Hello,

We sell parts for 1/10 scale radio-controlled cars and need a strong digital steering servo of the standard size. Our buyers pay for gears, so they should see them turning in the assembled servo, from both sides and from the end away from the lead. It is for dry indoor tracks, and we claim no dust or water protection.

It must fit between mounts 41 mm apart, which are screwed to the servo first and then to the chassis, in a bay 20.5 mm wide; the mount at the lead end has a notch 10 mm wide and 12 mm high, open below. The mounting holes are 4.6 mm, open-ended, on 48.5 x 9.8 mm. We have 30 mm below the mounting faces, 18 mm above them, and 60 mm over the tabs. The horn takes the 25-tooth, 5.9 mm spline and an M3 x 10 screw; the steering link pulls 20 mm from the shaft. Mass: 65 g at most.

On 6 V we want 1.53 N m at peak and 60 degrees in 0.14 s. It should hold 0.4 N m without a time limit, turn through at least 160 degrees, and have no more than 1 degree of play at the horn. Air is -10 to 60 °C. Supply is 4.8 to 8.4 V through the usual three-way 2.54 mm plug, rated 3 A, with 1 to 2 ms command pulses. The receiver can be 150 mm away. We sell in Europe, so RoHS applies.

We plan 20,000 a year at no more than 18 dollars each, tested. The maker is a contract builder of small gearboxes. There is money for one set of case tooling, which must also serve a closed version later. Assembly is by hand at the bench, with no shimming or matching of gears.

Regards,
Product manager, car accessories

---

**What the steering asks of the shaft**

The peak is 1.53 N m. At a link 20 mm out that is a 76 N side pull on the spline, above the case. The second case is heat: 0.4 N m held in air of 60 °C. I size for 0.5 N m. The third is the end of travel, where the motor may push against a stop at full torque.

At 60 degrees in 0.14 s the shaft turns at 428 degrees a second, or 71 rpm.

**Motor and ratio**

The bay allows a body 20 mm wide. With 1.1 mm walls, 17.8 mm remains inside, so a 17 mm motor is about the largest that fits. A brushless or coreless motor would run cooler, but the price points to a cored brushed one, 17 x 18 mm. Wound for 3.0 mN m/A, it gives 14 mN m at stall and 18,400 rpm unloaded on 6 V.

At 70% efficiency the torque needs at least 1.53 / (0.014 x 0.7) = 156 to 1. The speed allows at most 18,400 / 71.3 = 258 to 1, less what starting and gear friction take. I take 215 to 1, as a high ratio keeps the winding cooler. The peak then needs 10.2 mN m, or 3.4 A at 3.0 mN m/A. As the bridge chops the supply, a stall at the peak draws only 3.4² x 1.2 ohm / 6 V = 2.3 A through the plug from cold. At 120 °C the winding has 1.67 ohm and would need 3.2 A, over the plug's rating. The firmware must limit the motor to 3.4 A and the supply to 3 A, so that a fresh two-cell pack can overload neither the gears nor the plug.

A winding for 3.5 mN m/A would need only 2.9 A, but it runs at 15,800 rpm. Sixty degrees would then take 0.136 s at full speed and 12 ms more for starting, or 0.148 s, which is too slow.

**Folding four meshes into 40 mm**

Three meshes would need about 6 to 1 each. With a 10-tooth pinion of module 0.3, that is a 60-tooth wheel 18 mm across its pitch circle, too wide inside the cover. Four meshes work: 45/10, 50/11, 49/12 and 54/21.

Set out in a row, their centres alone span 37.8 mm, and the output gear's radius of 8.4 mm takes that past the body. So the train folds back. Gears 1 and 3 turn separately on one middle pin, and gear 2 sits on a rear pin.

The rear pin lies only 0.9 mm from the motor's axis, so it cannot reach down into the deck. The deck therefore carries a hood over the motor pinion, and the hood holds the pin. The second wheel is a bell that fits over the hood.

**Teeth that carry the peak**

With about 8.5% lost per mesh, the tooth forces at the peak are:
- output gear: 1.53 N m / 8.1 mm = 189 N over 4.2 mm of face
- third wheel: 0.65 N m / 7.35 mm = 88 N over 2.1 mm
- second wheel: 0.17 N m / 7.5 mm = 23 N over 1.4 mm

The output gear and third pinion are case-hardened 16MnCr5. The third wheel is the weakest link, at an estimated 410 MPa in its tooth roots. Brass would yield, so it is hard-drawn phosphor bronze, which yields at about 480 MPa. Its fatigue life under repeated peaks has yet to be worked out. Its mesh has a 25 degree pressure angle for a thicker root. Brass is enough for the second wheel. The first is free-cutting steel, blackened.

Wheels and small pinions are turned and hobbed. In each compound gear the pinion's own teeth, turned down to a stub, press into a broached hole in the wheel and lock it. The output gear combines teeth, spline, bearing recess and a keyed pocket. Cutting all that from bar would take several set-ups, so at this volume and price it is metal injection moulded, then drilled, tapped and hardened, and ground only on its bearing seats.

**Pins and bearings**

The middle pin sees 201 N near the middle of a 10.45 mm span: 201 x 10.45 / 4 = 525 N mm, or 670 MPa in a 2 mm pin. The third wheel's force brings it to about 720 MPa, which hardened bearing steel carries. A 1.5 mm pin would see over 1,500 MPa. Brass bushes spread the pins' load in the nylon where they enter the cover and, for the middle pin, the deck.

Only the output gets ball bearings, again for the price. Both are 6 x 10 x 2.5 mm, with centres 7.7 mm apart. The lower one sits inside the output gear on a hollow post of the deck, which spreads the pair without adding height. Horn pull and tooth force together can put about 150 N on the upper bearing and 220 N on the lower. The static rating of this size is also about 220 N, so the lower one has no reserve at the peak. A stronger one must replace it before release, with recess and stop pin redrawn to suit.

**Reading the angle and stopping**

A 220 degree potentiometer under the deck sends its shaft up through the post into an acetal coupler in the output gear. A geared sensor beside the shaft would add its own play.

The controller is to turn the output 90 degrees each way. Eight degrees further on, a hardened pin under the gear meets cradles on two deck ribs: 1.53 N m / 6.35 mm = 241 N, about 62 MPa on the nylon. Whether the ribs bear that when hot is still to be calculated.

**A case that shows the gears and sheds heat**

A clear cover would show the gears, but a clear resin gives up the glass fibre that stiffens the bearing seats. Open windows cost no stiffness of material. I mould the cover closed in PA6-GF30 and mill five windows, so the same tool also makes the closed version. The cover needs milling anyway: the seats of cover and deck are each cut in one set-up with the places of two dowels, and the gear centres need no fitting by hand. One dowel enters a hole and the other a slot, so their spacing need not match exactly.

The middle of the case is an aluminium extrusion. At 0.5 N m the hot winding loses about 2 W. At an estimated 30 K/W it reaches 120 °C in air of 60 °C, against a limit of 155 °C. Two saddles, each 6 mm wide, meet the motor through 0.2 mm of gap filler. In nylon, the 1.3 mm saddle walls alone would add about 21 K/W, or 42 K, and pass the limit.

A stall at full torque is too much even for aluminium: the winding then loses 2 x (1.53 / 0.5)² = 19 W, and if that lasts it burns out, with a risk of fire. So the firmware, which doesn't exist yet, must cut a lasting stall back to 1.1 A in the motor, the current for 0.5 N m, after a time to be set by test before release.

**Board and lead**

The board lies flat under the motor, whose tabs solder straight into it. Three thin wires reach the potentiometer. The 22 AWG lead leaves low in the end wall through a rubber grommet that the case notch and bottom cover squeeze.

**Assembly and service**

Motor and potentiometer screw to the deck. The case slides over them, gap filler is dispensed, and the board drops in with its lead and is soldered from the open side. After the bottom cover come pins, gears, upper bearing and top cover. Four long screws from below and two M2 screws from above close it. With the horn off and all six out, the cover lifts off the gears. Changing the motor means unsoldering it and breaking the gap filler.

**Check against the brief**

- Bay and mounts: met. The body is 40 x 20 mm in 41 x 20.5; the grommet, 7 mm wide, stands out 4.2 mm, inside the 10 mm notch. Holes, spline and horn thread are as given.
- Heights and span: met, 26.4 mm of 30 below the mounting faces, 15.9 of 18 above, 54 of 60 over the tabs.
- Mass: met, 54.9 g of 65.
- Peak torque: missed when hot, otherwise to be tested. With 3 A from a 6 V supply the motor has 14% in hand cold, but at 120 °C it gives at most 1.48 N m, and less as its magnets warm, so it needs a stronger motor; the speed leaves too little room for a higher ratio. The third wheel has little in hand and the lower bearing none.
- Speed: to be tested. Before gear friction, 60 degrees at 513 degrees a second take 0.117 s, and starting a rotor of about 0.9 g cm² within the current limits adds some 13 ms, so 0.130 s. The 10 ms left allow the gears about 1 mN m of friction at the motor, which is still to be measured.
- Holding 0.4 N m: to be tested; the estimate at 0.5 N m is 120 °C.
- Travel: met by the mechanism. The stops lie 196 degrees apart for the 160 asked, and the controller is to use 180 of them.
- Play: to be tested. The teeth give 0.45 degree at the horn; with play on the pins I expect 0.8 to 0.9.
- Air temperature: to be tested at both ends.
- Plug: met, three-way at 2.54 mm and rated 3 A.
- Supply and pulses: to be tested; the circuit is specified for them, but the firmware is still to be written.
- Lead: met, over 170 mm outside the case for 150.
- Gears on view: met, by four side windows and one at the end.
- RoHS: solder is lead-free. The brass and free-cutting steel contain lead and rely on exemptions, to be confirmed.
- One set of case tooling, no shimming: met.
- Price: not costed. The brushed motor, potentiometer, moulded output gear and plain-bearing train serve it, but quotes have to show whether 18 dollars covers it, tested.

The windows have a cost. They let dust in, cut away most of one tab's rib, leave only 0.5 mm of wall beside the upper bearing, and narrow the roof between the two pins to 3.6 mm. That roof needs a test at peak torque; first its stress, and that of the wall under the bearing's 150 N, must be worked out. There is no clutch, so a crash goes into the teeth, and repeated stalls will bed in the bronze flanks. Both stay open: I have to ask the buyer whether the cars have a servo saver, and measure the play after stalls.

design.py (build123d, millimetres) builds the pieces and their assembly, and ends with product, the parts list, where each made piece names the folder of its shop programs. Its other words: bodies: what moves as one, the first standing still; joins: how the copies of a body hold; joints: a tree, each at 0 in the pose drawn; stops: copies that meet at the end of a range; couples: gears, screws, belts and cables; cables: drawn only; order: each copy with the way it comes from, and how far; show: about six seconds of the product at work; in_place: wound, tied or threaded where it sits; yearly: how many are made in a year; spec: the ratings, loads, sizes and flows of such a product; drives: what moves each axis; tolerances: datums, sizes and fits that matter, by piece. Part 1 of 2:

FILE: design.py
"""Standard-size digital high-torque servo, with viewing windows milled into its top cover."""

import functools
import math
from collections import namedtuple

from build123d import *


# Case. X runs along it, away from the lead.
length, width, corner_r = 40, 20, 1.5
bottom_h, case_h, deck_t = 2, 19.5, 2
floor_z = bottom_h + case_h + deck_t  # top of the deck: heights in the gearbox are measured from here
wall_draft, core_draft = 1, 0.6
case_screws = [(x, y) for x in (-17.5, 17.5) for y in (-7.5, 7.5)]
top_screw_x, top_screw_y = -3.55, 8
top_screws = [(top_screw_x, -top_screw_y), (top_screw_x, top_screw_y)]
screw_d, screw_hole, screw_pilot = 2, 2.3, 1.6
head_d, head_h, head_knurls, knurl_depth = 3.8, 2, 36, 0.06  # of the two cap screws
dowels, dowel_d, dowel_len, dowel_depth, dowel_room = [(-15.2, 8.5), (15.2, -8.5)], 1.5, 4, 1.5, 0.5  # they set the cover on the deck
dowel_float = 0.1  # each way: the cover takes the second dowel in a slot that points at the first, so that it sets only the turn
dowel_angle = math.degrees(math.atan2(dowels[1][1] - dowels[0][1], dowels[1][0] - dowels[0][0]))

# Gear train: 45/10 x 50/11 x 49/12 x 54/21 = 215 to 1. The thinning of two mates is their backlash: the fast meshes have most, as the horn feels theirs least.
Teeth = namedtuple("Teeth", "module count shift pressure_angle thinning")
motor_teeth, wheel1_teeth = Teeth(0.3, 10, 0.3, 20, 0.02), Teeth(0.3, 45, -0.3, 20, 0.04)
pinion1_teeth, wheel2_teeth = Teeth(0.3, 11, 0.3, 20, 0.02), Teeth(0.3, 50, -0.3, 20, 0.03)
pinion2_teeth, wheel3_teeth = Teeth(0.3, 12, 0.1, 25, 0.03), Teeth(0.3, 49, -0.1, 25, 0.01)
pinion3_teeth, output_teeth = Teeth(0.3, 21, 0, 20, 0.015), Teeth(0.3, 54, 0, 20, 0.025)
output_x = -9.7
middle_x = output_x + output_teeth.module * (output_teeth.count + pinion3_teeth.count) / 2
rear_x = middle_x + wheel3_teeth.module * (wheel3_teeth.count + pinion2_teeth.count) / 2
motor_x = middle_x + wheel1_teeth.module * (wheel1_teeth.count + motor_teeth.count) / 2
travel, overtravel = 90, 8  # each way: from neutral to the controller's end point, and on from there to the hard stop

# Compound gears. A pinion's teeth are turned down to a stub, which is pressed into its wheel's broached hole.
pin_d, pinion_play, sleeve_play, snug_play, stub_press = 2, 0.02, 0.01, 0.005, 0.04
pinion1_closure, pinion2_closure = 0.02, 0.01  # the press closes a pinion's bore under the stub, so the bore is reamed larger by as much
pinion1_bore, pinion2_bore = pin_d + pinion_play + pinion1_closure, pin_d + pinion_play + pinion2_closure
sleeve_bore, snug_bore = pin_d + sleeve_play, pin_d + snug_play
gear1_z, wheel1_t, pinion1_len, stub1_d = 0.3, 0.8, 2.8, 3.5
washer_d, washer_bore, washer_t, washer_play = 3.5, 2.1, 0.2, 0.05  # gear 1 runs between two thrust washers
wheel2_z, wheel2_t, wheel2_h, hub2_d, hub2_edge = 1.5, 1.4, 4.9, 10.8, 0.3
bell_d, bell_h = 8.4, 3.3
gear_top = 10.4
pinion2_len, stub2_len, stub2_d = 5.7, 1.7, 3.7
pinion3_len, stub3_d = 7, 6.1
sleeve_d, sleeve_len, sleeve_press = 3, 2.5, 0.025  # the long third pinion runs on two brass sleeves
wheel3_t, recess3_d, hub3_d, recess3_h = 2.1, 12.4, 7.4, 0.7
motor_pinion_z, motor_pinion_len, motor_pinion_press = -1, 2.5, 0.005  # a light press; the shaft's flat drives it
lead_in, bore_edge = 0.2, 0.1

# Gear pins and their bushes
bush_d, bush_edge, middle_bush_len, rear_bush_len, bush_z = 4.2, 0.15, 1.6, 1.1, 10.5
bush_nose_d, bush_nose_h = 2.8, 0.1  # the rear bush bears on its pinion only, clear of the third wheel
bush_press = 0.03  # the bushes are knurled, and drawn plain
deck_bush_z = gear1_z - washer_play - washer_t
middle_pin_z, middle_pin_len, rear_pin_z, rear_pin_len = deck_bush_z - middle_bush_len, 13.5, 2.55, 8.9

# Output gear, heights from its underside
output_z, output_t, land_d, land_h, collar_d, collar_h = 3.1, 4.5, 11.8, 4.7, 6.8, 7.7
spline_z, output_len, spline_edge = 11.8, 15.7, 0.2
spline_d, spline_root_d, spline_count, spline_land = 5.9, 5.3, 25, 0.12  # 25T servo horn spline
horn_thread, horn_pitch, horn_sink = 3, 0.5, 3.8  # takes the M3 x 10 horn screw
bearing_d, bearing_od, bearing_w, seat_play, recess_grip = 6, 10, 2.5, 0.005, 0.002  # MR106
seat_d, pocket_d, recess_d = bearing_d - seat_play, bearing_od + seat_play, bearing_od - recess_grip
relief_d, relief_h = 8.4, 0.3  # clears the inner rings
coupler_d, coupler_flat, coupler_corner_r, coupler_h, coupler_press, pocket_h = 5, 2, 1.1, 2.3, 0.08, 5.2
slot_grip, slot_flare = 0.04, 0.4  # of the coupler on the flats of the potentiometer's shaft
stop_r, stop_pin_d, stop_pin_len, stop_depth, stop_press = 6.35, 1.5, 6, 3.2, 0.005

# Top cover, heights from its rim
tab_z, tab_t, tab_span, tab_tip_w, tab_r = 2.9, 2.5, 54, 19.5, 1.2
mount_x, mount_y, mount_d, mount_slot = 48.5, 9.8, 4.6, 3.1  # standard servo mounting pattern
rib_w, rib_h, tab_blend, tab_edge = 1.9, 1.9, 0.4, 0.2
seam_x, seam_step = 18, 0.1  # under each tab the wall is set back
shoulder_h, shoulder_r = 10.2, 0.9
plateau_h, plateau_w, plateau_end, plateau_bow_r, plateau_r = 12.5, 17.8, 18.3, 40, 2
platform_h, platform_d, nose_d = 12.9, 19.2, 4.4
boss_steps = [(13.2, 13.9), (11.2, 14.9)]  # diameter, height
label_x, label_len, label_w, label_r, label_depth = 4.7, 11.1, 16, 1.5, 0.3
gate_x, gate_d, gate_mark_d, gate_mark_depth = 9.3, 0.8, 2.1, 0.1
head_seat, head_room, head_pad, shaft_hole = 11, 4.1, 3.75, 6.3
output_room_d, gear_room_w, low_ceiling = 17.6, 16.6, 8.8
upper_room_w, upper_room_end, ceiling, rear_ceiling = 16, 16.7, 10.8, 11.2
bush_boss_d, bush_boss_z, wheel3_room_d = 5.8, 10.65, 16.15
seat_stock = 0.15  # a side, on the seats of cover and deck that are milled after moulding
pillar_len, pillar_y = 4.4, 7.4  # the wall is thickened under each cap screw
end_play, pilot_from, pilot_to = 0.2, 3, 8.7
pocket_top = output_z + collar_h + bearing_w + end_play
dowel_hole, dowel_floor = dowel_d + snug_play, dowel_len - dowel_depth + dowel_room
cover_seats = [(output_x, 0, pocket_d, pocket_top), (middle_x, 0, bush_d, bush_z + middle_bush_len), (rear_x, 0, bush_d, bush_z + rear_bush_len),
               (*dowels[0], dowel_hole, dowel_floor)]  # x, y, diameter and floor
window_r, sill_z = 3, 5.5
output_window = (-14.7, -6.3, 5.5)  # from x, to x, inner edge
gear_window = (-1.25, 15.6, 3)
scallop = (7.2, 4.8)  # centre of the bite out of each gear window
end_window, end_sill_z = (18.3, 20.8), 5.3  # centres of its two ends

# Gear deck, heights from its top
lip_t, lip_h, lip_play = 0.8, 1, 0.1
post_foot_d, post_bore = 7.2, 3.4
stop_rib_t, stop_rib_h, stop_rib_play, cradle_depth, cradle_play = 3.5, 2.9, 0.3, 0.65, 0.02
hood_d, hood_h, hood_clear_r, hood_lean, pinion_room_d, pinion_room_h = 6.8, 4.6, 7.2, 3, 4.3, 1.8
thrust_d, thrust_h = 3.2, 0.25
motor_pad, motor_screw_y, motor_screw_seat = 0.5, 5.5, -1.2
pot_screw_x, pot_boss_d, pot_boss_h, pot_pilot, pot_pilot_depth = 7.3, 3.4, 3.5, 1.35, 4.8
deck_seats = [(middle_x, 0, bush_d, middle_pin_z), (rear_x, 0, snug_bore, rear_pin_z), *[(x, y, dowel_d, -dowel_depth) for x, y in dowels]]  # x, y, diameter and floor

# Centre case
case_wall, case_inner_r, case_edge = 1.1, 1, 0.2
port_d, port_slit, port_thread_depth = 3.8, 1, 4.5
saddle_w, saddle_play, filler_len = 6, 0.2, 17  # gap filler takes up the play between saddle and motor
notch_w, notch_h = 5.8, 3

# Bottom cover
bottom_floor, bottom_rim, bottom_edge_r = 1.1, 1.3, 0.3
corner_boss_d, corner_boss_h, sink_d, sink_h, corner_play = 5.2, 2.9, 3.5, 1.2, 0.1
can_play = 0.3  # two corner bosses are cut back round the motor's can, so that the cover seats on the case alone
board_posts, board_post_d = [(-12.5, -4.5), (-12.5, 4.5)], 1.6  # the board's other end hangs on the motor's tabs

# Motor, potentiometer and board
motor_d, motor_len, motor_boss_d, motor_boss_h, motor_shaft_d = 17, 18, 6, 1.2, 1.5
motor_flat, motor_flat_len = 1.3, 2.7  # across the flat of its shaft
motor_tail_d, motor_tab_y, motor_tab, motor_tab_hole = 4, 5.9, (1.2, 0.3, 1.4), 1.45
motor_z = floor_z - deck_t - motor_pad  # its mounting face
pot_d, pot_h, pot_bush_d, pot_bush_h, pot_ear_t = 11, 8, 5, 3, 0.8
pot_shaft_d, pot_flats, pot_flats_len, pot_shaft_len, pot_shaft_edge = 3, 2, 2.5, 10, 0.3
pot_lug_y, pot_lug_pitch, pot_lug_len = 4.6, 2, 1.5
pot_z = floor_z - deck_t
board_t, board_x, board_w, board_tail_w, board_hole, board_play = 0.8, (-17.8, 18), 17, 15.6, 4.5, 0.25
film_t, film_d, film_notch = 0.2, 15.4, 3
foam_size, foam_h, foam_y, foam_squeeze = 9, 12, -1, 3  # drawn free, overlapping the potentiometer and the controller by its squeeze
board_top = bottom_h + board_t
lead_pad_x, lead_pad_pitch = -15.6, 1.9
pot_pad_y, pot_pad_hole = 7, 0.7

# Lead, grommet and plug
wire_d = 1.4  # 22 AWG
lead_z = board_top + wire_d / 2
grommet_out, grommet_in, grommet_flange = 4.2, 0.9, 0.6
grommet_squeeze = 0.4  # the notch and the bottom cover squeeze its neck onto the lead
plug_len, plug_w, plug_t, plug_collar, plug_pitch = 14.5, 7.7, 2.6, (4.6, 8.2, 3.1), 2.54  # three-way servo plug
plug_at, plug_pitch_up, plug_roll = (-43.3, 4.6, 2.9), 22, -25

UP = (Align.CENTER, Align.CENTER, Align.MIN)
DOWN = (Align.CENTER, Align.CENTER, Align.MAX)
FLIP = Rotation(180, 0, 0)


def tip_d(teeth):
    return teeth.module * (teeth.count + 2 + 2 * teeth.shift)


def root_d(teeth):
    return teeth.module * (teeth.count - 2.5 + 2 * teeth.shift)


@functools.cache
def gear_outline(teeth, outside=None):
    """Involute teeth with one on +X, turned down to the diameter outside if it is given."""
    module, count, shift, pressure_angle, thinning = teeth
    alpha = math.radians(pressure_angle)
    base, root, tip = module * count / 2 * math.cos(alpha), root_d(teeth) / 2, (outside or tip_d(teeth)) / 2
    foot = max(base, root)
    half = (math.pi / 2 + 2 * shift * math.tan(alpha) - thinning / module) / count + math.tan(alpha) - alpha

    def flank(r, side):
        roll = math.acos(base / max(r, foot))
        turn = side * (half - math.tan(roll) + roll)
        return r * math.cos(turn), r * math.sin(turn)

    with BuildSketch() as tooth:
        with BuildLine():
            for side in (-1, 1):
                ThreePointArc(flank(foot, side), flank(0.6 * foot + 0.4 * tip, side), flank(tip, side))
            ThreePointArc(flank(tip, -1), (tip, 0), flank(tip, 1))
            Polyline(flank(foot, -1), flank(root - module, -1), flank(root - module, 1), flank(foot, 1))
        make_face()
    with BuildSketch() as outline:
        Circle(root)
        with PolarLocations(0, count):
            add(tooth.sketch)
    return outline.sketch


def gear_room(inset=0):
    """Plan of the room round the gears."""
    with BuildSketch() as room:
        SlotCenterPoint(((output_x + rear_x) / 2, 0), (rear_x, 0), gear_room_w - 2 * inset)
        with Locations((top_screw_x, -width / 2), (top_screw_x, width / 2)):
            Rectangle(pillar_len + 2 * inset, width - 2 * (pillar_y - inset), mode=Mode.SUBTRACT)
        with Locations((output_x, 0)):
            Circle(output_room_d / 2 - inset)
        with Locations((middle_x, 0)):
            Circle(wheel3_room_d / 2 - inset)
    return room.sketch


def case_room(inset=0):
    """Plan of the room in the centre case, between its screw ports and motor saddles."""
    with BuildSketch() as room:
        RectangleRounded(length - 2 * (case_wall + inset), width - 2 * (case_wall + inset), case_inner_r)
        with Locations(top_screws):
            Circle(port_d / 2 + inset, mode=Mode.SUBTRACT)
        with Locations((motor_x, 0)):
            Rectangle(saddle_w + 2 * inset, width, mode=Mode.SUBTRACT)
            Circle(motor_d / 2 + saddle_play - inset)
    return room.sketch


def top_edges(part):
    return part.faces().filter_by(Plane.XY).sort_by(Axis.Z)[-1].outer_wire().edges()


def above(z):
    return Plane.XY.offset(z)


@functools.cache
def cover_moulding():
    """The top cover as it leaves the mould, before its seats and windows are milled."""
    with BuildPart() as cover:
        # Mounting tabs with their open holes
        with BuildSketch(above(tab_z)) as tab:
            root = length / 2 - corner_r
            Polygon((root, -width / 2), (tab_span / 2, -tab_tip_w / 2), (tab_span / 2, tab_tip_w / 2), (root, width / 2), align=None)
            fillet(tab.vertices().group_by(Axis.X)[-1], tab_r)
            with Locations((mount_x / 2, -mount_y / 2), (mount_x / 2, mount_y / 2)):
                Circle(mount_d / 2, mode=Mode.SUBTRACT)
                Rectangle(mount_d, mount_slot, align=(Align.MIN, Align.CENTER), mode=Mode.SUBTRACT)
            fillet([v for v in tab.vertices().group_by(Axis.X)[-1] if abs(v.Y) < (mount_y + mount_slot) / 2 + 0.1], 0.4)
        extrude(amount=tab_t)
        draft(cover.faces().filter_by(Plane.XY, reverse=True), above(tab_z), wall_draft)
        fillet(top_edges(cover), tab_edge)
        mirror(about=Plane.YZ)
        # Body, drafted both ways from the underside of the tabs
        with BuildSketch(above(tab_z)):
            RectangleRounded(length, width, corner_r)
        extrude(amount=shoulder_h - tab_z, taper=wall_draft)
        fillet(top_edges(cover), shoulder_r)
        with BuildSketch(above(tab_z)):
            RectangleRounded(length - 2 * seam_step, width - 2 * seam_step, corner_r)
        extrude(amount=-tab_z, taper=wall_draft)
        with BuildSketch(above(tab_z)):
            Rectangle(2 * seam_x, width)
        extrude(amount=-tab_z, taper=wall_draft)
        # Ribs of the tabs
        with BuildSketch(Plane.XZ):
            tab_top = tab_z + tab_t
            Polygon((root, tab_top), (tab_span / 2 - 0.1, tab_top), (tab_span / 2 - 0.1, tab_top + 0.15), (length / 2 - 0.5, tab_top + rib_h), (root, tab_top + rib_h), align=None)
            mirror(about=Plane.YZ)
        extrude(amount=rib_w / 2, both=True)
        # Blend where the tabs meet the end walls
        with BuildSketch(Plane.XZ):
            wall_x = length / 2 - (tab_t + tab_blend) * math.tan(math.radians(wall_draft))
            with Locations((wall_x, tab_top)):
                Rectangle(2 * tab_blend, 2 * tab_blend)
            with Locations((wall_x + tab_blend, tab_top + tab_blend)):
                Circle(tab_blend, mode=Mode.SUBTRACT)
            mirror(about=Plane.YZ)
        extrude(amount=width / 2 - corner_r, both=True)
        # Label plateau with its bowed end
        with BuildSketch(above(shoulder_h)) as plateau:
            with Locations((output_x, 0)):
                Rectangle(length, plateau_w, align=(Align.MIN, Align.CENTER))
            with Locations((plateau_end - plateau_bow_r, 0)):
                Circle(plateau_bow_r, mode=Mode.INTERSECT)
            fillet([v for v in plateau.vertices() if v.X > 0 and abs(v.Y) > 1], plateau_r)
        extrude(amount=plateau_h - shoulder_h, taper=2 * wall_draft)
        fillet(top_edges(cover), 0.4)
        # Round platform, the nose over the middle pin, and the stepped boss
        with BuildSketch(above(shoulder_h - shoulder_r)):
            with Locations((output_x, 0)):
                Circle(platform_d / 2)
            SlotCenterPoint(((output_x + middle_x) / 2, 0), (middle_x, 0), nose_d)
        extrude(amount=platform_h - shoulder_h + shoulder_r, taper=wall_draft)
        for diameter, height in boss_steps:
            with BuildSketch(above(platform_h)):
                with Locations((output_x, 0)):
                    Circle(diameter / 2)
            extrude(amount=height - platform_h, taper=2 * wall_draft)
            fillet(top_edges(cover), 0.3)
        # Pads under the heads of the two cap screws
        with Locations([(x, y, shoulder_h - shoulder_r) for x, y in top_screws]):
            Cylinder(head_pad / 2, head_seat - shoulder_h + shoulder_r, align=UP)
        # Label recess, and the ring that is sunk round the gate
        with BuildSketch(above(plateau_h)):
            with Locations((label_x + label_len / 2, 0)):
                RectangleRounded(label_len, label_w, label_r)
        extrude(amount=-label_depth, taper=5 * wall_draft, mode=Mode.SUBTRACT)
        with BuildSketch(above(plateau_h - label_depth)):
            with Locations((gate_x, 0)):
                Circle(gate_mark_d / 2)
                Circle(gate_d / 2, mode=Mode.SUBTRACT)
        extrude(amount=-gate_mark_depth, mode=Mode.SUBTRACT)
        # Room for the gears, in three levels
        extrude(gear_room(), amount=low_ceiling, taper=core_draft, mode=Mode.SUBTRACT)
        with BuildPart(mode=Mode.SUBTRACT) as upper_room:
            with BuildSketch(above(low_ceiling)):
                with Locations((output_x, 0)):
                    Circle(upper_room_w / 2)
                with Locations(((middle_x + upper_room_end - upper_room_w / 2) / 2, 0)):
                    SlotOverall(upper_room_end - middle_x + upper_room_w / 2, upper_room_w)
            extrude(amount=ceiling - low_ceiling)
            draft(upper_room.faces().filter_by(Plane.XY, reverse=True), above(low_ceiling), wall_draft)
        with BuildSketch(above(ceiling)):
            with Locations((rear_x, 0)):
                Circle(upper_room_end - rear_x - 0.5)
                Rectangle(width, width, align=(Align.MAX, Align.CENTER), mode=Mode.SUBTRACT)
        extrude(amount=rear_ceiling - ceiling, mode=Mode.SUBTRACT)
        # Bosses of the two bushes; the rear one stays solid, so that the gate above it feeds a full wall
        with Locations((middle_x, 0, bush_boss_z), (rear_x, 0, bush_boss_z)):
            Cone(bush_boss_d / 2 - 0.05, bush_boss_d / 2, rear_ceiling - bush_boss_z, align=UP)
        with Locations((middle_x, 0, bush_boss_z)):
            Cylinder(bush_d / 2 - seat_stock, bush_z + middle_bush_len - seat_stock - bush_boss_z, align=UP, mode=Mode.SUBTRACT)
        # Cored bearing pocket with its lead-in, and the shaft's hole
        with Locations((output_x, 0, ceiling)):
            Cylinder(pocket_d / 2 - seat_stock, pocket_top - seat_stock - ceiling, align=UP, mode=Mode.SUBTRACT)
            Cone(pocket_d / 2 + 0.3, pocket_d / 2 - seat_stock, 0.3 + seat_stock, align=UP, mode=Mode.SUBTRACT)
            Cylinder(relief_d / 2, pocket_top + relief_h - ceiling, align=UP, mode=Mode.SUBTRACT)
            Cylinder(shaft_hole / 2, boss_steps[-1][1] - ceiling, align=UP, mode=Mode.SUBTRACT)
        # Seats and holes of the two cap screws
        with Locations([(x, y, head_seat) for x, y in top_screws]):
            Cone(head_room / 2, head_room / 2 + 0.05, platform_h - head_seat + 0.1, align=UP, mode=Mode.SUBTRACT)
        with Locations(top_screws):
            Cone(screw_hole / 2 + 0.05, screw_hole / 2 - 0.05, head_seat, align=UP, mode=Mode.SUBTRACT)
        # Stepped pilot holes of the long screws
        with Locations(case_screws):
            Cone(screw_hole / 2, screw_hole / 2 - 0.05, pilot_from, align=UP, mode=Mode.SUBTRACT)
            Cylinder(screw_pilot / 2, pilot_to, align=UP, mode=Mode.SUBTRACT)
    return cover.part


def make_top_cover():
    with BuildPart() as cover:
        add(cover_moulding())
        with BuildSketch(above(sill_z)):
            for x0, x1, inner in (output_window, gear_window):
                with Locations(((x0 + x1) / 2, inner)):
                    RectangleRounded(x1 - x0, width, window_r, align=(Align.CENTER, Align.MIN))
            with Locations(scallop):
                Circle(window_r)
            mirror(about=Plane.XZ)
        extrude(amount=width, mode=Mode.SUBTRACT)
        with BuildSketch(above(end_sill_z)):
            SlotCenterPoint((sum(end_window) / 2, 0), (end_window[1], 0), 2 * window_r)
        extrude(amount=width, mode=Mode.SUBTRACT)
        # Seats of the bearing, the bushes and the first dowel, and the slot of the second
        for x, y, diameter, floor in cover_seats:
            with Locations((x, y)):
                Cylinder(diameter / 2, floor, align=UP, mode=Mode.SUBTRACT)
        with BuildSketch():
            with Locations(dowels[1]):
                SlotCenterToCenter(2 * dowel_float, dowel_hole, rotation=dowel_angle)
        extrude(amount=dowel_floor, mode=Mode.SUBTRACT)
    return cover.part


@functools.cache
def deck_moulding():
    """The gear deck as it leaves the mould, before its post and seats are milled."""
    with BuildPart() as deck:
        with BuildSketch(above(-deck_t)):
            RectangleRounded(length, width, corner_r)
        extrude(amount=deck_t, taper=wall_draft)
        # Lips that close the seam of the top cover and locate the case
        with BuildSketch():
            add(gear_room(lip_play))
            add(gear_room(lip_play + lip_t), mode=Mode.SUBTRACT)
            with Locations(top_screws):
                Rectangle(pillar_len + 3 * lip_t, 2 * port_d, mode=Mode.SUBTRACT)
        extrude(amount=lip_h, taper=wall_draft)
        with BuildSketch(above(-deck_t)):
            inner_l, inner_w = length - 2 * (case_wall + lip_play), width - 2 * (case_wall + lip_play)
            Rectangle(inner_l, inner_w)
            Rectangle(inner_l - 2 * lip_t, inner_w - 2 * lip_t, mode=Mode.SUBTRACT)
            with Locations(*case_screws, *top_screws):
                Rectangle(port_d + 1, port_d + 1, mode=Mode.SUBTRACT)
            with Locations((motor_x, 0)):
                Circle(motor_d / 2 + 2, mode=Mode.SUBTRACT)
        extrude(amount=-lip_h, taper=wall_draft)
        # Motor pad and potentiometer bosses
        with BuildSketch(above(-deck_t)):
            with Locations((motor_x, 0)):
                Circle(motor_d / 2 - 0.5)
            with Locations((middle_x, 0)):
                Circle(bush_boss_d / 2)
        extrude(amount=-motor_pad)
        pot_screws = [(output_x + side * pot_screw_x, 0) for side in (-1, 1)]
        with BuildSketch(above(-deck_t)):
            with Locations(pot_screws):
                Circle(pot_boss_d / 2)
        extrude(amount=-pot_boss_h, taper=wall_draft)
        # Post of the lower bearing, and the two ribs whose cradles stop the output's pin
        with Locations((output_x, 0)):
            Cone(post_foot_d / 2 + 0.1, post_foot_d / 2, output_z + seat_stock, align=UP)
            Cylinder(seat_d / 2 + seat_stock, output_z + bearing_w, align=UP)
        chamfer(top_edges(deck), 0.3 + seat_stock)
        stop_x = output_x + stop_r * math.sin(math.radians(overtravel))
        with BuildSketch():
            with Locations((stop_x + stop_pin_d / 2 - cradle_depth, 0)):
                Rectangle(stop_rib_t, output_room_d, align=(Align.MIN, Align.CENTER))
            with Locations((output_x, 0)):
                Circle(output_room_d / 2 - stop_rib_play, mode=Mode.INTERSECT)
            with Locations((middle_x, 0)):
                Circle(hood_clear_r + stop_rib_play, mode=Mode.SUBTRACT)
            with Locations([(stop_x - cradle_play, side * stop_r * math.cos(math.radians(overtravel))) for side in (-1, 1)]):
                Circle(stop_pin_d / 2 + cradle_play, mode=Mode.SUBTRACT)
        extrude(amount=stop_rib_h, taper=core_draft)
        # Hood over the motor pinion, hollowed on the side of the first wheel
        with BuildPart(mode=Mode.PRIVATE) as hood:
            with Locations((rear_x, 0)):
                Cone(hood_d / 2, hood_d / 2 - 0.1, hood_h - thrust_h, align=UP)
                Cylinder(thrust_d / 2, hood_h + seat_stock, align=UP)
            with Locations((middle_x, 0)):
                Cone(hood_clear_r, hood_clear_r + 2 * hood_h * math.tan(math.radians(hood_lean)), 2 * hood_h, align=UP, mode=Mode.SUBTRACT)
        add(hood.part)
        # Rooms and holes
        underside = -deck_t - motor_pad
        with Locations((motor_x, 0, underside)):
            Cylinder(motor_boss_d / 2 + 0.025, motor_boss_h + 0.2, align=UP, mode=Mode.SUBTRACT)
            Cone(pinion_room_d / 2 + 0.1, pinion_room_d / 2, pinion_room_h - underside, align=UP, mode=Mode.SUBTRACT)
        with Locations((output_x, 0, -deck_t)):
            Cone(pot_bush_d / 2 + 0.06, pot_bush_d / 2 + 0.025, pot_bush_h + 0.2, align=UP, mode=Mode.SUBTRACT)
            Cone(post_bore / 2 + 0.1, post_bore / 2, deck_t + output_z + bearing_w, align=UP, mode=Mode.SUBTRACT)
        for x, y, diameter, floor in deck_seats[:2]:
            with Locations((x, y, floor + seat_stock)):
                Cylinder(diameter / 2 - seat_stock, hood_h, align=UP, mode=Mode.SUBTRACT)
        with Locations((rear_x, 0, hood_h + seat_stock)):
            Cone(snug_bore / 2 - seat_stock, snug_bore / 2 + lead_in + seat_stock, lead_in + 2 * seat_stock, align=DOWN, mode=Mode.SUBTRACT)
        with Locations([(motor_x, side * motor_screw_y, motor_screw_seat) for side in (-1, 1)]):
            Cylinder(sink_d / 2, -motor_screw_seat, align=UP, mode=Mode.SUBTRACT)
            Cylinder(0.9, deck_t, align=DOWN, mode=Mode.SUBTRACT)
        with Locations([(x, y, -deck_t - pot_boss_h) for x, y in pot_screws]):
            Cylinder(pot_pilot / 2, pot_pilot_depth, align=UP, mode=Mode.SUBTRACT)
        with Locations(*case_screws, *top_screws):
            Cylinder(screw_hole / 2, deck_t, align=DOWN, mode=Mode.SUBTRACT)
    return deck.part


def make_gear_deck():
    with BuildPart() as deck:
        add(deck_moulding())
        # The bearing's post and shoulder, the hood's thrust face, and the seats of bush, rear pin and dowels
        with BuildSketch(above(output_z)):
            with Locations((output_x, 0)):
                Circle(post_foot_d / 2 + 1)
                Circle(seat_d / 2, mode=Mode.SUBTRACT)
        extrude(amount=bearing_w, mode=Mode.SUBTRACT)
        with Locations((rear_x, 0, hood_h)):
            Cylinder(thrust_d, seat_stock, align=UP, mode=Mode.SUBTRACT)
        for x, y, diameter, floor in deck_seats:
            with Locations((x, y, floor)):
                Cylinder(diameter / 2, hood_h, align=UP, mode=Mode.SUBTRACT)
    return deck.part


def case_section():
    """The extruded section, with two open screw ports and two saddles that take the motor's heat through the gap filler."""
    with BuildSketch() as section:
        RectangleRounded(length, width, corner_r)
        add(case_room(), mode=Mode.SUBTRACT)
        with Locations(top_screws):
            Circle(screw_pilot / 2, mode=Mode.SUBTRACT)
        with Locations((top_screw_x, 0)):
            Rectangle(port_slit, 2 * top_screw_y, mode=Mode.SUBTRACT)
    return section.sketch


def make_centre_case():
    with BuildPart() as case:
        extrude(case_section(), amount=case_h)
        ends = case.faces().filter_by(Plane.XY)
        chamfer([edge for end in ends for edge in end.outer_wire().edges()], case_edge)
        with Locations([(x, y, case_h) for x, y in top_screws]):
            Cylinder(screw_d / 2, port_thread_depth, align=DOWN, mode=Mode.SUBTRACT)
        # Notch for the grommet
        with Locations((-length / 2, 0)):
            Box(4 * case_wall, notch_w, notch_h, align=UP, mode=Mode.SUBTRACT)
    return case.part


def make_bottom_cover():
    with BuildPart() as cover:
        with BuildSketch(above(bottom_h)):
            RectangleRounded(length, width, corner_r)
        extrude(amount=-bottom_h, taper=2 * wall_draft)
        fillet(cover.edges().group_by(Axis.Z)[0], bottom_edge_r)
        # Tray, corner bosses that locate it in the case, and posts under the board
        with BuildSketch(above(bottom_h)) as tray:
            Rectangle(length - 2 * bottom_rim, width - 2 * bottom_rim)
            with Locations(case_screws):
                Circle(corner_boss_d / 2, mode=Mode.SUBTRACT)
            fillet(tray.vertices(), 2 * bottom_edge_r)
            with Locations(board_posts):
                Circle(board_post_d / 2, mode=Mode.SUBTRACT)
        extrude(amount=bottom_floor - bottom_h, mode=Mode.SUBTRACT)
        fillet(cover.edges().filter_by_position(Axis.Z, bottom_floor - 0.01, bottom_floor + 0.01), bottom_edge_r)
        with BuildSketch(above(bottom_h)):
            with Locations(case_screws):
                Circle(corner_boss_d / 2)
            RectangleRounded(length - 2 * (case_wall + corner_play), width - 2 * (case_wall + corner_play), case_inner_r, mode=Mode.INTERSECT)
            with Locations([(x + math.copysign(1, x), y + math.copysign(1, y)) for x, y in case_screws]):
                Rectangle(sink_d, sink_d, mode=Mode.SUBTRACT)
            with Locations((motor_x, 0)):
                Circle(motor_d / 2 + can_play, mode=Mode.SUBTRACT)
        extrude(amount=corner_boss_h - bottom_h)
        with Locations(case_screws):
            Cylinder(sink_d / 2, sink_h, align=UP, mode=Mode.SUBTRACT)
            Cylinder(screw_hole / 2, corner_boss_h, align=UP, mode=Mode.SUBTRACT)
    return cover.part


def tooth_gaps(teeth, outside=None):
    with BuildSketch() as gaps:
        Circle(tip_d(teeth) / 2 + 1)
        add(gear_outline(teeth, outside), mode=Mode.SUBTRACT)
    return gaps.sketch


def flatted(diameter, flat_y, corner_r=0):
    """A circle with a key flat at -flat_y."""
    with BuildSketch() as outline:
        Circle(diameter / 2)
        with Locations((0, -flat_y)):
            Rectangle(diameter, diameter, align=(Align.CENTER, Align.MAX), mode=Mode.SUBTRACT)
        if corner_r:
            fillet(outline.vertices().group_by(Axis.Y)[0], corner_r)
    return outline.sketch


def coupler_outline(oversize=0):
    """Its flat keys the coupler in the output gear."""
    return flatted(coupler_d + oversize, coupler_flat + oversize / 2, coupler_corner_r + oversize / 2)


def motor_shaft_outline(undersize=0):
    return flatted(motor_shaft_d - undersize, motor_flat - (motor_shaft_d + undersize) / 2)


def spline_gaps():
    """The gaps between the 25 V-teeth that a servo horn fits."""
    with BuildSketch() as gaps:
        Circle(spline_d)
        Circle(spline_root_d / 2, mode=Mode.SUBTRACT)
        with PolarLocations(0, spline_count):
            foot = math.pi * spline_root_d / spline_count - spline_land
            Polygon((spline_root_d / 2 - 0.02, -foot / 2), (spline_d / 2, -spline_land / 2), (spline_d / 2, spline_land / 2), (spline_root_d / 2 - 0.02, foot / 2),
                    align=None, mode=Mode.SUBTRACT)
    return gaps.sketch


def output_sintering(stock=0):
    """The output gear before its holes are drilled, with grinding stock on its two bearing seats."""
    with BuildPart() as gear:
        extrude(gear_outline(output_teeth), amount=output_t)
        Cylinder(land_d / 2, land_h, align=UP)
        Cylinder(collar_d / 2, collar_h, align=UP)
        Cylinder(seat_d / 2 + stock, spline_z - lead_in, align=UP)
        with Locations((0, 0, spline_z)):
            Cone(seat_d / 2 + stock, spline_d / 2, lead_in, align=DOWN)
        Cylinder(spline_d / 2, output_len, align=UP)
        chamfer(top_edges(gear), spline_edge)
        extrude(above(spline_z) * spline_gaps(), amount=output_len - spline_z, mode=Mode.SUBTRACT)
        # Bearing recess and coupler pocket
        Cylinder(recess_d / 2 - stock, bearing_w, align=UP, mode=Mode.SUBTRACT)
        Cone(recess_d / 2 + lead_in, recess_d / 2 - stock, lead_in + stock, align=UP, mode=Mode.SUBTRACT)
        Cylinder(relief_d / 2, bearing_w + relief_h, align=UP, mode=Mode.SUBTRACT)
        extrude(coupler_outline(), amount=pocket_h, mode=Mode.SUBTRACT)
    return gear.part


def make_output_gear():
    with BuildPart() as gear:
        add(output_sintering())
        Cylinder(horn_thread / 2, output_len, align=UP, mode=Mode.SUBTRACT)
        with Locations((0, 0, output_len)):
            Cone(horn_thread / 2, horn_sink / 2, (horn_sink - horn_thread) / 2, align=DOWN, mode=Mode.SUBTRACT)
        # Hole of the stop pin
        with Locations((-stop_r, 0)):
            Cylinder((stop_pin_d - stop_press) / 2, stop_depth, align=UP, mode=Mode.SUBTRACT)
    return gear.part


def pinion(teeth, overall, stub_d, stub_len, bore):
    """A pinion with its stub at z = 0."""
    with BuildPart() as part:
        with Locations((0, 0, stub_len)):
            Cylinder(tip_d(teeth) / 2, overall - stub_len, align=UP)
        Cylinder(stub_d / 2, stub_len, align=UP)
        chamfer(part.edges().group_by(Axis.Z)[0], lead_in)
        Hole(bore / 2)
        chamfer(part.edges().filter_by(GeomType.CIRCLE).group_by(SortBy.RADIUS)[0], bore_edge)
        extrude(tooth_gaps(teeth), amount=overall, mode=Mode.SUBTRACT)
    return part.part


def make_first_pinion():
    return pinion(pinion1_teeth, pinion1_len, stub1_d, wheel1_t, pinion1_bore)


def make_second_pinion():
    return pinion(pinion2_teeth, pinion2_len, stub2_d, stub2_len, pinion2_bore)


def make_third_pinion():
    return pinion(pinion3_teeth, pinion3_len, stub3_d, wheel3_t, sleeve_d)


def stub_hole(teeth, stub_d):
    """The broached hole that grips a pinion's stub."""
    return gear_outline(teeth, stub_d - stub_press)


def make_first_wheel():
    with BuildPart() as wheel:
        extrude(gear_outline(wheel1_teeth), amount=wheel1_t)
        extrude(stub_hole(pinion1_teeth, stub1_d), amount=wheel1_t, mode=Mode.SUBTRACT)
    return wheel.part


def make_second_wheel():
    with BuildPart() as wheel:
        extrude(gear_outline(wheel2_teeth), amount=wheel2_t)
        Cylinder(hub2_d / 2, wheel2_h, align=UP)
        chamfer(top_edges(wheel), hub2_edge)
        Cylinder(bell_d / 2, bell_h, align=UP, mode=Mode.SUBTRACT)
        extrude(stub_hole(pinion2_teeth, stub2_d), amount=wheel2_h, mode=Mode.SUBTRACT)
    return wheel.part


def make_third_wheel():
    with BuildPart() as wheel:
        extrude(gear_outline(wheel3_teeth), amount=wheel3_t)
        with BuildSketch(above(wheel3_t)):
            Circle(recess3_d / 2)
            Circle(hub3_d / 2, mode=Mode.SUBTRACT)
        extrude(amount=-recess3_h, mode=Mode.SUBTRACT)
        extrude(stub_hole(pinion3_teeth, stub3_d), amount=wheel3_t, mode=Mode.SUBTRACT)
    return wheel.part


def make_motor_pinion():
    with BuildPart() as part:
        Cylinder(tip_d(motor_teeth) / 2, motor_pinion_len, align=UP)
        extrude(motor_shaft_outline(motor_pinion_press), amount=motor_pinion_len, mode=Mode.SUBTRACT)
        mouth_r = (motor_shaft_d - motor_pinion_press) / 2 + bore_edge
        Cone(mouth_r, 0, mouth_r, align=UP, mode=Mode.SUBTRACT)
        with Locations((0, 0, motor_pinion_len)):
            Cone(0, mouth_r, mouth_r, align=DOWN, mode=Mode.SUBTRACT)
        extrude(tooth_gaps(motor_teeth), amount=motor_pinion_len, mode=Mode.SUBTRACT)
    return part.part


def bush(outside, bore, overall, nose_h=0):
    """Its thrust face lies at z = 0, on a nose if it has one."""
    with BuildPart() as part:
        with Locations((0, 0, nose_h)):
            Cylinder(outside / 2, overall - nose_h, align=UP)
        chamfer(top_edges(part) if nose_h else part.edges().filter_by(GeomType.CIRCLE), bush_edge)
        if nose_h:
            Cylinder(bush_nose_d / 2, nose_h, align=UP)
        Hole(bore / 2)
        chamfer(part.faces().sort_by(Axis.Z)[0].inner_wires()[0].edges(), bore_edge)
    return part.part


def make_middle_bush():
    return bush(bush_d + bush_press, snug_bore, middle_bush_len)


def make_rear_bush():
    return bush(bush_d + bush_press, snug_bore, rear_bush_len, bush_nose_h)


def make_gear_sleeve():
    return bush(sleeve_d + sleeve_press, sleeve_bore, sleeve_len)


def make_coupler():
    with BuildPart() as coupler:
        extrude(coupler_outline(coupler_press), amount=coupler_h)
        chamfer(top_edges(coupler), 0.3)
        with BuildSketch():
            Circle(pot_shaft_d / 2 + 0.05)
            Rectangle(coupler_d, pot_flats - slot_grip, mode=Mode.INTERSECT)
        extrude(amount=coupler_h, mode=Mode.SUBTRACT)
        # The flared mouth turns the potentiometer's shaft into line
        chamfer(coupler.faces().sort_by(Axis.Z)[0].inner_wires()[0].edges(), slot_flare)
    return coupler.part


def make_grommet():
    """Its origin lies on the outside of the end wall, at the case's lower edge."""
    with BuildPart() as grommet:
        with Locations((-grommet_out, 0)):
            Box(grommet_out + case_wall + grommet_in, notch_w + 2 * grommet_flange, notch_h + grommet_flange, align=(Align.MIN, Align.CENTER, Align.MIN))
        fillet(grommet.edges().filter_by(Axis.X).group_by(Axis.Z)[-1], grommet_flange)
        with BuildSketch(Plane.YZ):
            Rectangle(width, width)
            Rectangle(notch_w + grommet_squeeze, 2 * (notch_h + grommet_squeeze), mode=Mode.SUBTRACT)
        extrude(amount=case_wall, mode=Mode.SUBTRACT)
        with BuildSketch(Plane.YZ):
            with Locations((0, lead_z - bottom_h)):
                SlotOverall(3 * wire_d, wire_d)
        extrude(amount=width, both=True, mode=Mode.SUBTRACT)
    return grommet.part


def board_outline():
    with BuildSketch() as outline:
        waist, cut = motor_x - saddle_w, 4.9
        half = [(board_x[0], board_w / 2), (waist, board_w / 2), (waist + 1, board_tail_w / 2), (board_x[1] - cut, board_tail_w / 2), (board_x[1], board_tail_w / 2 - cut)]
        Polygon(*[(x, -y) for x, y in half], *half[::-1], align=None)
        with Locations(case_screws[:2]):
            Circle(corner_boss_d / 2 + board_play, mode=Mode.SUBTRACT)
        with Locations(top_screws):
            Circle(port_d / 2 + board_play, mode=Mode.SUBTRACT)
    return outline.sketch


def make_control_board():
    with BuildPart() as board:
        extrude(board_outline(), amount=board_t)
        with Locations((motor_x, 0)):
            Hole(board_hole / 2)
        with Locations((motor_x, -motor_tab_y), (motor_x, motor_tab_y)):
            Hole(motor_tab_hole / 2)
        with Locations([(output_x + k * pot_lug_pitch, pot_pad_y) for k in (-1, 0, 1)]):
            Hole(pot_pad_hole / 2)
    return board.part


def make_insulator():
    with BuildPart() as film:
        with BuildSketch():
            Circle(film_d / 2)
            Circle(board_hole / 2, mode=Mode.SUBTRACT)
            with Locations((0, -film_d / 2), (0, film_d / 2)):
                Rectangle(film_notch, film_d - board_hole - 2 * film_notch - 0.2, mode=Mode.SUBTRACT)
        extrude(amount=film_t)
    return film.part


def make_foam_pad():
    with BuildPart() as pad:
        with BuildSketch():
            RectangleRounded(foam_size, foam_size, 1)
        extrude(amount=foam_h)
    return pad.part


# Bought parts


def make_motor_can():
    """Its mounting face lies at z = 0."""
    with BuildPart() as can:
        Cylinder(motor_d / 2, motor_len, align=DOWN)
        fillet(top_edges(can), 0.5)
        Cylinder(motor_boss_d / 2, motor_boss_h, align=UP)
        with Locations((0, 0, -motor_len)):
            Cylinder(motor_tail_d / 2, board_t, align=DOWN)
            with Locations((0, -motor_tab_y), (0, motor_tab_y)):
                Box(*motor_tab, align=DOWN)
        with Locations((0, 0, -2.5)):
            Cylinder(6.2, motor_len - 4, align=DOWN, mode=Mode.SUBTRACT)
        with Locations((0, 0, -motor_len)):
            Cylinder(motor_shaft_d / 2 + 0.02, 2 * motor_len, align=UP, mode=Mode.SUBTRACT)
        with Locations((0, -motor_screw_y), (0, motor_screw_y)):
            Cylinder(0.8, 2.2, align=DOWN, mode=Mode.SUBTRACT)
    return can.part


def make_motor_rotor():
    shaft_end = floor_z + motor_pinion_z + motor_pinion_len - motor_z
    with BuildPart() as rotor:
        with Locations((0, 0, 0.2 - motor_len)):
            Cylinder(motor_shaft_d / 2, motor_len - 0.2 + shaft_end - motor_flat_len, align=UP)
        extrude(above(shaft_end) * motor_shaft_outline(), amount=-motor_flat_len)
        chamfer(top_edges(rotor), bore_edge)
        with Locations((0, 0, -2.6)):
            Cylinder(6, 10.5, align=DOWN)
            Cylinder(1.8, motor_len - 4.2, align=DOWN)
    return rotor.part


def make_gap_filler():
    """The layer between the motor's can and one saddle; its origin lies on the motor's axis."""
    with BuildPart() as filler:
        with BuildSketch():
            Circle(motor_d / 2 + saddle_play)
            Circle(motor_d / 2, mode=Mode.SUBTRACT)
            Rectangle(saddle_w, width, align=(Align.CENTER, Align.MIN), mode=Mode.INTERSECT)
        extrude(amount=filler_len / 2, both=True)
    return filler.part


def make_pot_body():
    """Its seating face lies at z = 0."""
    with BuildPart() as body:
        Cylinder(pot_d / 2, pot_h, align=DOWN)
        Cylinder(pot_bush_d / 2, pot_bush_h, align=UP)
        with BuildSketch(above(-pot_boss_h)):
            SlotCenterToCenter(2 * pot_screw_x, pot_boss_d)
            with Locations((-pot_screw_x, 0), (pot_screw_x, 0)):
                Circle(1, mode=Mode.SUBTRACT)
        extrude(amount=-pot_ear_t)
        with Locations([(k * pot_lug_pitch, pot_lug_y, -pot_h) for k in (-1, 0, 1)]):
            Box(1, 0.3, pot_lug_len, align=DOWN)
        with Locations((0, 0, -pot_h / 2)):
            Cylinder(pot_shaft_d / 2 + 0.02, pot_h, align=UP, mode=Mode.SUBTRACT)
            Cylinder(4.1, 1.1, mode=Mode.SUBTRACT)
    return body.part


def make_pot_shaft():
    with BuildPart() as shaft:
        with Locations((0, 0, -pot_h / 2)):
            Cylinder(pot_shaft_d / 2, pot_h / 2 + pot_shaft_len, align=UP)
            Cylinder(4, 1)
        with BuildSketch(above(pot_shaft_len)):
            Rectangle(2 * pot_shaft_d, 2 * pot_shaft_d)
            Rectangle(2 * pot_shaft_d, pot_flats, mode=Mode.SUBTRACT)
        extrude(amount=-pot_flats_len, mode=Mode.SUBTRACT)
        chamfer(top_edges(shaft), pot_shaft_edge)
    return shaft.part


def bearing_ring(outside, inside):
    with BuildPart() as ring:
        Cylinder(outside / 2, bearing_w, align=UP)
        Hole(inside / 2)
        chamfer(ring.edges().filter_by(GeomType.CIRCLE), 0.1)
    return ring.part


def make_bearing_inner():
    return bearing_ring(7.96, bearing_d)


def make_bearing_outer():
    return bearing_ring(bearing_od, 8.04)


def dowel(diameter, overall, edge=bore_edge):
    with BuildPart() as pin:
        Cylinder(diameter / 2, overall, align=UP)
        chamfer(pin.edges().filter_by(GeomType.CIRCLE), edge)
    return pin.part


def make_thrust_washer():
    with BuildPart() as washer:
        Cylinder(washer_d / 2, washer_t, align=UP)
        Hole(washer_bore / 2)
    return washer.part


def make_cap_screw():
    """ISO 4762 M2 x 16, with a knurled head and a countersunk socket"""
    with BuildPart() as screw:
        Cylinder(head_d / 2, head_h, align=UP)
        chamfer(top_edges(screw), 0.2)
        with BuildSketch():
            with PolarLocations(head_d / 2, head_knurls):
                RegularPolygon(knurl_depth, 4)
        extrude(amount=head_h - 0.5, mode=Mode.SUBTRACT)
        with BuildSketch(above(head_h)):
            RegularPolygon(0.75, 6, major_radius=False)
        extrude(amount=-1.1, mode=Mode.SUBTRACT)
        with Locations((0, 0, head_h)):
            Cone(0.7, 1, 0.2, align=DOWN, mode=Mode.SUBTRACT)
        Cylinder(screw_d / 2, 16, align=DOWN)
        chamfer(screw.edges().group_by(Axis.Z)[0], 0.24)
    return screw.part


def pan_screw(diameter, shank, pan_d, pan_h, point):
    """Pan head with a cross recess; the shank points to -z."""
    with BuildPart() as screw:
        Cylinder(pan_d / 2, pan_h, align=UP)
        chamfer(top_edges(screw), 0.5)
        with BuildSketch(above(pan_h)):
            Rectangle(pan_d / 2, 0.4)
            Rectangle(0.4, pan_d / 2)
        extrude(amount=-0.7, mode=Mode.SUBTRACT)
        Cylinder(diameter / 2, shank - point[1], align=DOWN)
        with Locations((0, 0, -shank)):
            Cone(point[0] / 2, diameter / 2, point[1], align=UP)
    return screw.part

def make_plug():
    """The wires enter at x = 0; the three sockets open toward -X."""
    with BuildPart() as plug:
        Box(plug_len, plug_w, plug_t, align=(Align.MAX, Align.CENTER, Align.CENTER))
        Box(*plug_collar, align=(Align.MAX, Align.CENTER, Align.CENTER))
        with Locations((-plug_len, 2 - plug_w / 2, plug_t / 2)):
            Box(plug_len - plug_collar[0], 0.5, 0.4, align=(Align.MIN, Align.CENTER, Align.MAX), mode=Mode.SUBTRACT)
        with Locations([(-plug_len, k * plug_pitch, 0) for k in (-1, 0, 1)]):
            Box(12, 1, 1, mode=Mode.SUBTRACT)
    return plug.part


def meshed(driver, driver_turn, toward, follower):
    """How far a gear is turned to mesh with one that is turned by driver_turn and sees it in the direction toward."""
    return toward + 180 + (driver.count * (toward - driver_turn) - 180) / follower.count


gear3_turn = meshed(output_teeth, 0, 0, pinion3_teeth)
gear2_turn = meshed(wheel3_teeth, gear3_turn, 0, pinion2_teeth)
gear1_turn = meshed(wheel2_teeth, gear2_turn, 180, pinion1_teeth)
motor_turn = meshed(wheel1_teeth, gear1_turn, 0, motor_teeth)


def on_deck(x, z, turn=0, y=0):
    return Location((x, y, floor_z + z), (0, 0, turn))


plug_place = Location(plug_at) * Rotation(0, plug_pitch_up, 0) * Rotation(plug_roll, 0, 0)

if __name__ == "__main__":
    sleeve, inner, outer, cap_screw = make_gear_sleeve(), make_bearing_inner(), make_bearing_outer(), make_cap_screw()
    middle_bush, washer, filler, locator = make_middle_bush(), make_thrust_washer(), make_gap_filler(), dowel(dowel_d, dowel_len, 0.15)
    case_screw = pan_screw(screw_d, 30, 3.2, 1.1, (1.3, 0.6))
    motor_screw = pan_screw(1.6, 3, 3.2, 1.3, (1.2, 0.2))
    pot_screw = pan_screw(1.7, 5, 3.2, 1.4, (0.3, 1.36))
    assembly = Compound(children=[
        on_deck(0, 0) * make_gear_deck(),  # Gear deck-1
        on_deck(0, 0) * make_top_cover(),  # Top cover-1
        Location((0, 0, bottom_h)) * make_centre_case(),  # Centre case-1
        Location((0, 0, 0)) * make_bottom_cover(),  # Bottom cover-1
        on_deck(output_x, output_z) * make_output_gear(),  # Output gear-1
        on_deck(output_x - stop_r, output_z + stop_depth - stop_pin_len) * dowel(stop_pin_d, stop_pin_len),  # Stop pin-1
        on_deck(output_x, output_z + pocket_h - coupler_h) * make_coupler(),  # Coupler-1
        *[on_deck(output_x, z) * inner for z in (output_z, output_z + collar_h)],  # Bearing inner ring
        *[on_deck(output_x, z) * outer for z in (output_z, output_z + collar_h)],  # Bearing outer ring
        on_deck(middle_x, gear_top - wheel3_t, gear3_turn) * make_third_wheel(),  # Third wheel-1
        on_deck(middle_x, gear_top, gear3_turn) * FLIP * make_third_pinion(),  # Third pinion-1
        on_deck(rear_x, wheel2_z, gear2_turn) * make_second_wheel(),  # Second wheel-1
        on_deck(rear_x, gear_top - pinion2_len, gear2_turn) * make_second_pinion(),  # Second pinion-1
        on_deck(middle_x, gear1_z, gear1_turn) * make_first_wheel(),  # First wheel-1
        on_deck(middle_x, gear1_z, gear1_turn) * make_first_pinion(),  # First pinion-1
        on_deck(motor_x, motor_pinion_z, motor_turn) * make_motor_pinion(),  # Motor pinion-1
        on_deck(middle_x, middle_pin_z) * dowel(pin_d, middle_pin_len),  # Middle pin-1
        on_deck(rear_x, rear_pin_z) * dowel(pin_d, rear_pin_len),  # Rear pin-1
        on_deck(middle_x, bush_z) * middle_bush,  # Middle bush-1
        on_deck(middle_x, deck_bush_z) * FLIP * middle_bush,  # Middle bush-2
        on_deck(rear_x, bush_z) * make_rear_bush(),  # Rear bush-1
        *[on_deck(middle_x, z) * washer for z in (deck_bush_z, gear1_z + pinion1_len + washer_play)],  # Thrust washer
        *[on_deck(x, -dowel_depth, y=y) * locator for x, y in dowels],  # Dowel
        on_deck(middle_x, gear_top - pinion3_len) * sleeve,  # Gear sleeve-1
        on_deck(middle_x, gear_top) * FLIP * sleeve,  # Gear sleeve-2
        Location((motor_x, 0, motor_z)) * make_motor_can(),  # Motor can-1
        Location((motor_x, 0, motor_z), (0, 0, motor_turn)) * make_motor_rotor(),  # Motor rotor-1
        *[Location((motor_x, 0, motor_z - motor_len / 2), (0, 0, turn)) * filler for turn in (0, 180)],  # Gap filler
        Location((output_x, 0, pot_z)) * make_pot_body(),  # Potentiometer-1
        Location((output_x, 0, pot_z)) * make_pot_shaft(),  # Potentiometer shaft-1
        Location((0, 0, bottom_h)) * make_control_board(),  # Control board-1
        Location((motor_x, 0, board_top)) * make_insulator(),  # Insulator-1
        Location((output_x, foam_y, pot_z - pot_h + foam_squeeze / 2 - foam_h)) * make_foam_pad(),  # Foam pad-1
        Location((-length / 2, 0, bottom_h)) * make_grommet(),  # Grommet-1
        plug_place * make_plug(),  # Plug-1
        *[on_deck(x, head_seat, y=y) * cap_screw for x, y in top_screws],  # Top screw, thread lock
        *[Location((x, y, sink_h)) * FLIP * case_screw for x, y in case_screws],  # Case screw
        *[on_deck(motor_x, motor_screw_seat, y=side * motor_screw_y) * motor_screw for side in (-1, 1)],  # Motor screw, thread lock
        *[Location((output_x + side * pot_screw_x, 0, pot_z - pot_boss_h - pot_ear_t)) * FLIP * pot_screw for side in (-1, 1)],  # Potentiometer screw
    ])

# The lead's middle wire from the grommet to the plug, in two leaning loops: a point, and the way from the black wire to the white one
lead_path = [
    ((-25.5, 0, lead_z), (0, 1, 0)), ((-33, -1.5, 4.2), (-1, 10, 1)), ((-39, -1, 6.2), (-1, 10, -1)), ((-45, 1, 11), (0, 8, -6)),
    ((-48.5, 5.5, 15.5), (0, 7, -8)), ((-48.5, 12, 19), (-4, 6, -7)), ((-44, 17, 20), (-5, 7, -5)), ((-37.5, 19.5, 18), (-2, 9, -3)),
    ((-29, 19.5, 12), (0, 10, -3)), ((-25, 12, 6), (-5, 8, -2)), ((-32, 4.5, 4), (-4, 9, -1)), ((-40, 3.5, 6.5), (-3, 9, -2)),
    ((-45.5, 5, 10), (-1, 8, -6)), ((-49, 9, 13.5), (-1, 6, -8)), ((-49, 15, 16), (-4, 6, -7)), ((-45, 20, 17.5), (-4, 7, -6)),
    ((-38, 23, 16), (-3, 7, -6)), ((-29, 23.5, 9.5), (-2, 8, -6)), ((-23.5, 16, 2), (-6, 7, -1)), ((-29.5, 7, 0.8), (-4, 9, 0)),
    ((-38, 4.6, 1.2), (0, 10, -1)),
]


def lead_wire(k, finish):
    """Wire k of the lead: -1 ground, 0 supply, 1 signal."""
    ribbon = [Vector(at) + Vector(across).normalized() * k * wire_d for at, across in lead_path]
    inside = [Vector(lead_pad_x, k * lead_pad_pitch, lead_z), Vector(-length / 2 + case_wall + grommet_in, k * wire_d, lead_z)]
    points = [*inside, *ribbon, (plug_place * Location((0, k * plug_pitch, 0))).position]
    ways = [Vector(-1, 0, 0)] * 3 + [(b - a).normalized() for a, b in zip(points[2:], points[4:])] + [-plug_place.x_axis.direction]
    return {"d": wire_d, "finish": finish, "through": [["case", list(at), list(way)] for at, way in zip(points, ways)]}


def pot_wire(k, finish):
    x = output_x + k * pot_lug_pitch
    return {"d": 0.7, "finish": finish, "through": [["case", [x, pot_lug_y, pot_z - pot_h - pot_lug_len], [0, 0, -1]], ["case", [x, pot_pad_y, board_top], [0, 0, -1]]]}


def hinge(name, x, **more):
    return {"name": name, "type": "hinge", "on": "case", "moves": name, "at": [x, 0, floor_z + output_z], "axis": [0, 0, 1], **more}


def mesh(follows, drive, follower, driver, between):
    return {"follows": follows, "drive": drive, "ratio": -driver.count / follower.count, "between": between}


def concentric(diameter, z=0.5):
    return {"datums": [[0, 0, 0]], "features": [{"at": [0, 0, z], "d": diameter, "position": 0.02}]}


def seats(rounds):
    """Tolerances of a moulding's milled seats (x, y, diameter, z, fit), from its seating face and the last two, which take the dowels."""
    features = [{"at": [x + diameter / 2, y, z], "size": fit, "position": 0.025} for x, y, diameter, z, fit in rounds]
    return {"datums": [[0, width / 2 - 0.7, 0], *(feature["at"] for feature in features[-2:])], "features": features}


slot_end = Vector(*dowels[1]) + Vector(dowel_float, 0).rotate(Axis.Z, dowel_angle)  # the round of this end gives the slot's width


MOTOR = "cored brushed DC motor 17 x 18, to 8.4 V, neodymium magnets, 1.2 ohm, 3.0 mN m/A, 14 mN m at stall and 18400 rpm on 6 V, class F winding, flatted 1.5 mm shaft"
POT = "servo potentiometer 5 kOhm, 220 degrees, 11 mm, flatted 3 mm shaft"
BEARING = "ball bearing MR106 6x10x2.5"
NYLON = {"material": "PA6-GF30", "finish": "#2b2b2d plastic"}
BRASS = {"material": "brass C360", "finish": "brass"}
STEEL = {"material": "alloy steel 42CrMo4", "finish": "steel"}
CASE_HARDENED = {"material": "case-hardening steel 16MnCr5", "finish": "steel"}

product = {
    "name": "Digital high-torque servo",
    "yearly": 20000,
    "pieces": {
        "Top cover": {"folder": "top_cover", **NYLON},
        "Gear deck": {"folder": "gear_deck", **NYLON},
        "Bottom cover": {"folder": "bottom_cover", **NYLON},
        "Centre case": {"folder": "centre_case", "material": "aluminium 6063-T6", "finish": "#2a9fe0 anodised aluminium",
                        "threads": [{"male": False, "d": screw_d, "pitch": 0.4, "from": [x, y, case_h], "to": [x, y, case_h - port_thread_depth]} for x, y in top_screws]},
        "Output gear": {"folder": "output_gear", **CASE_HARDENED},
        # The third wheel's teeth are the weakest link: 135 MPa in the root fillet at the lasting torque and 410 at the peak (ISO 6336); its hard-drawn bar yields at 480.
        "Third wheel": {"folder": "third_wheel", "material": "phosphor bronze", "finish": "#d6b062 bronze"},
        "Second wheel": {"folder": "second_wheel", **BRASS},
        "First wheel": {"folder": "first_wheel", "material": "free-cutting steel 11SMnPb30", "finish": "blackened steel"},
        "Third pinion": {"folder": "third_pinion", **CASE_HARDENED},
        "Second pinion": {"folder": "second_pinion", **STEEL},
        "First pinion": {"folder": "first_pinion", **STEEL},
        "Motor pinion": {"folder": "motor_pinion", **STEEL},
        "Middle bush": {"folder": "middle_bush", **BRASS},
        "Rear bush": {"folder": "rear_bush", **BRASS},
        "Gear sleeve": {"folder": "gear_sleeve", **BRASS},
        "Coupler": {"folder": "coupler", "material": "acetal (POM)", "finish": "white plastic"},
        "Grommet": {"folder": "grommet", "material": "rubber NBR", "finish": "black rubber"},
        "Control board": {"folder": "control_board", "material": "FR4", "finish": "green"},
        "Insulator": {"folder": "insulator", "material": "PET", "finish": "clear"},
        "Foam pad": {"folder": "foam_pad", "material": "foam", "finish": "dark grey foam"},
        "Motor can": {"bought": MOTOR, "material": "steel", "finish": "zinc steel", "grams": 10.5,
                      "threads": [{"male": False, "d": 1.6, "pitch": 0.35, "from": [0, y, 0], "to": [0, y, -2.2]} for y in (-motor_screw_y, motor_screw_y)]},
        "Motor rotor": {"bought": MOTOR, "material": "steel", "finish": "steel", "grams": 5.5},
        "Potentiometer": {"bought": POT, "material": "PBT-GF30", "finish": "black plastic", "grams": 1},
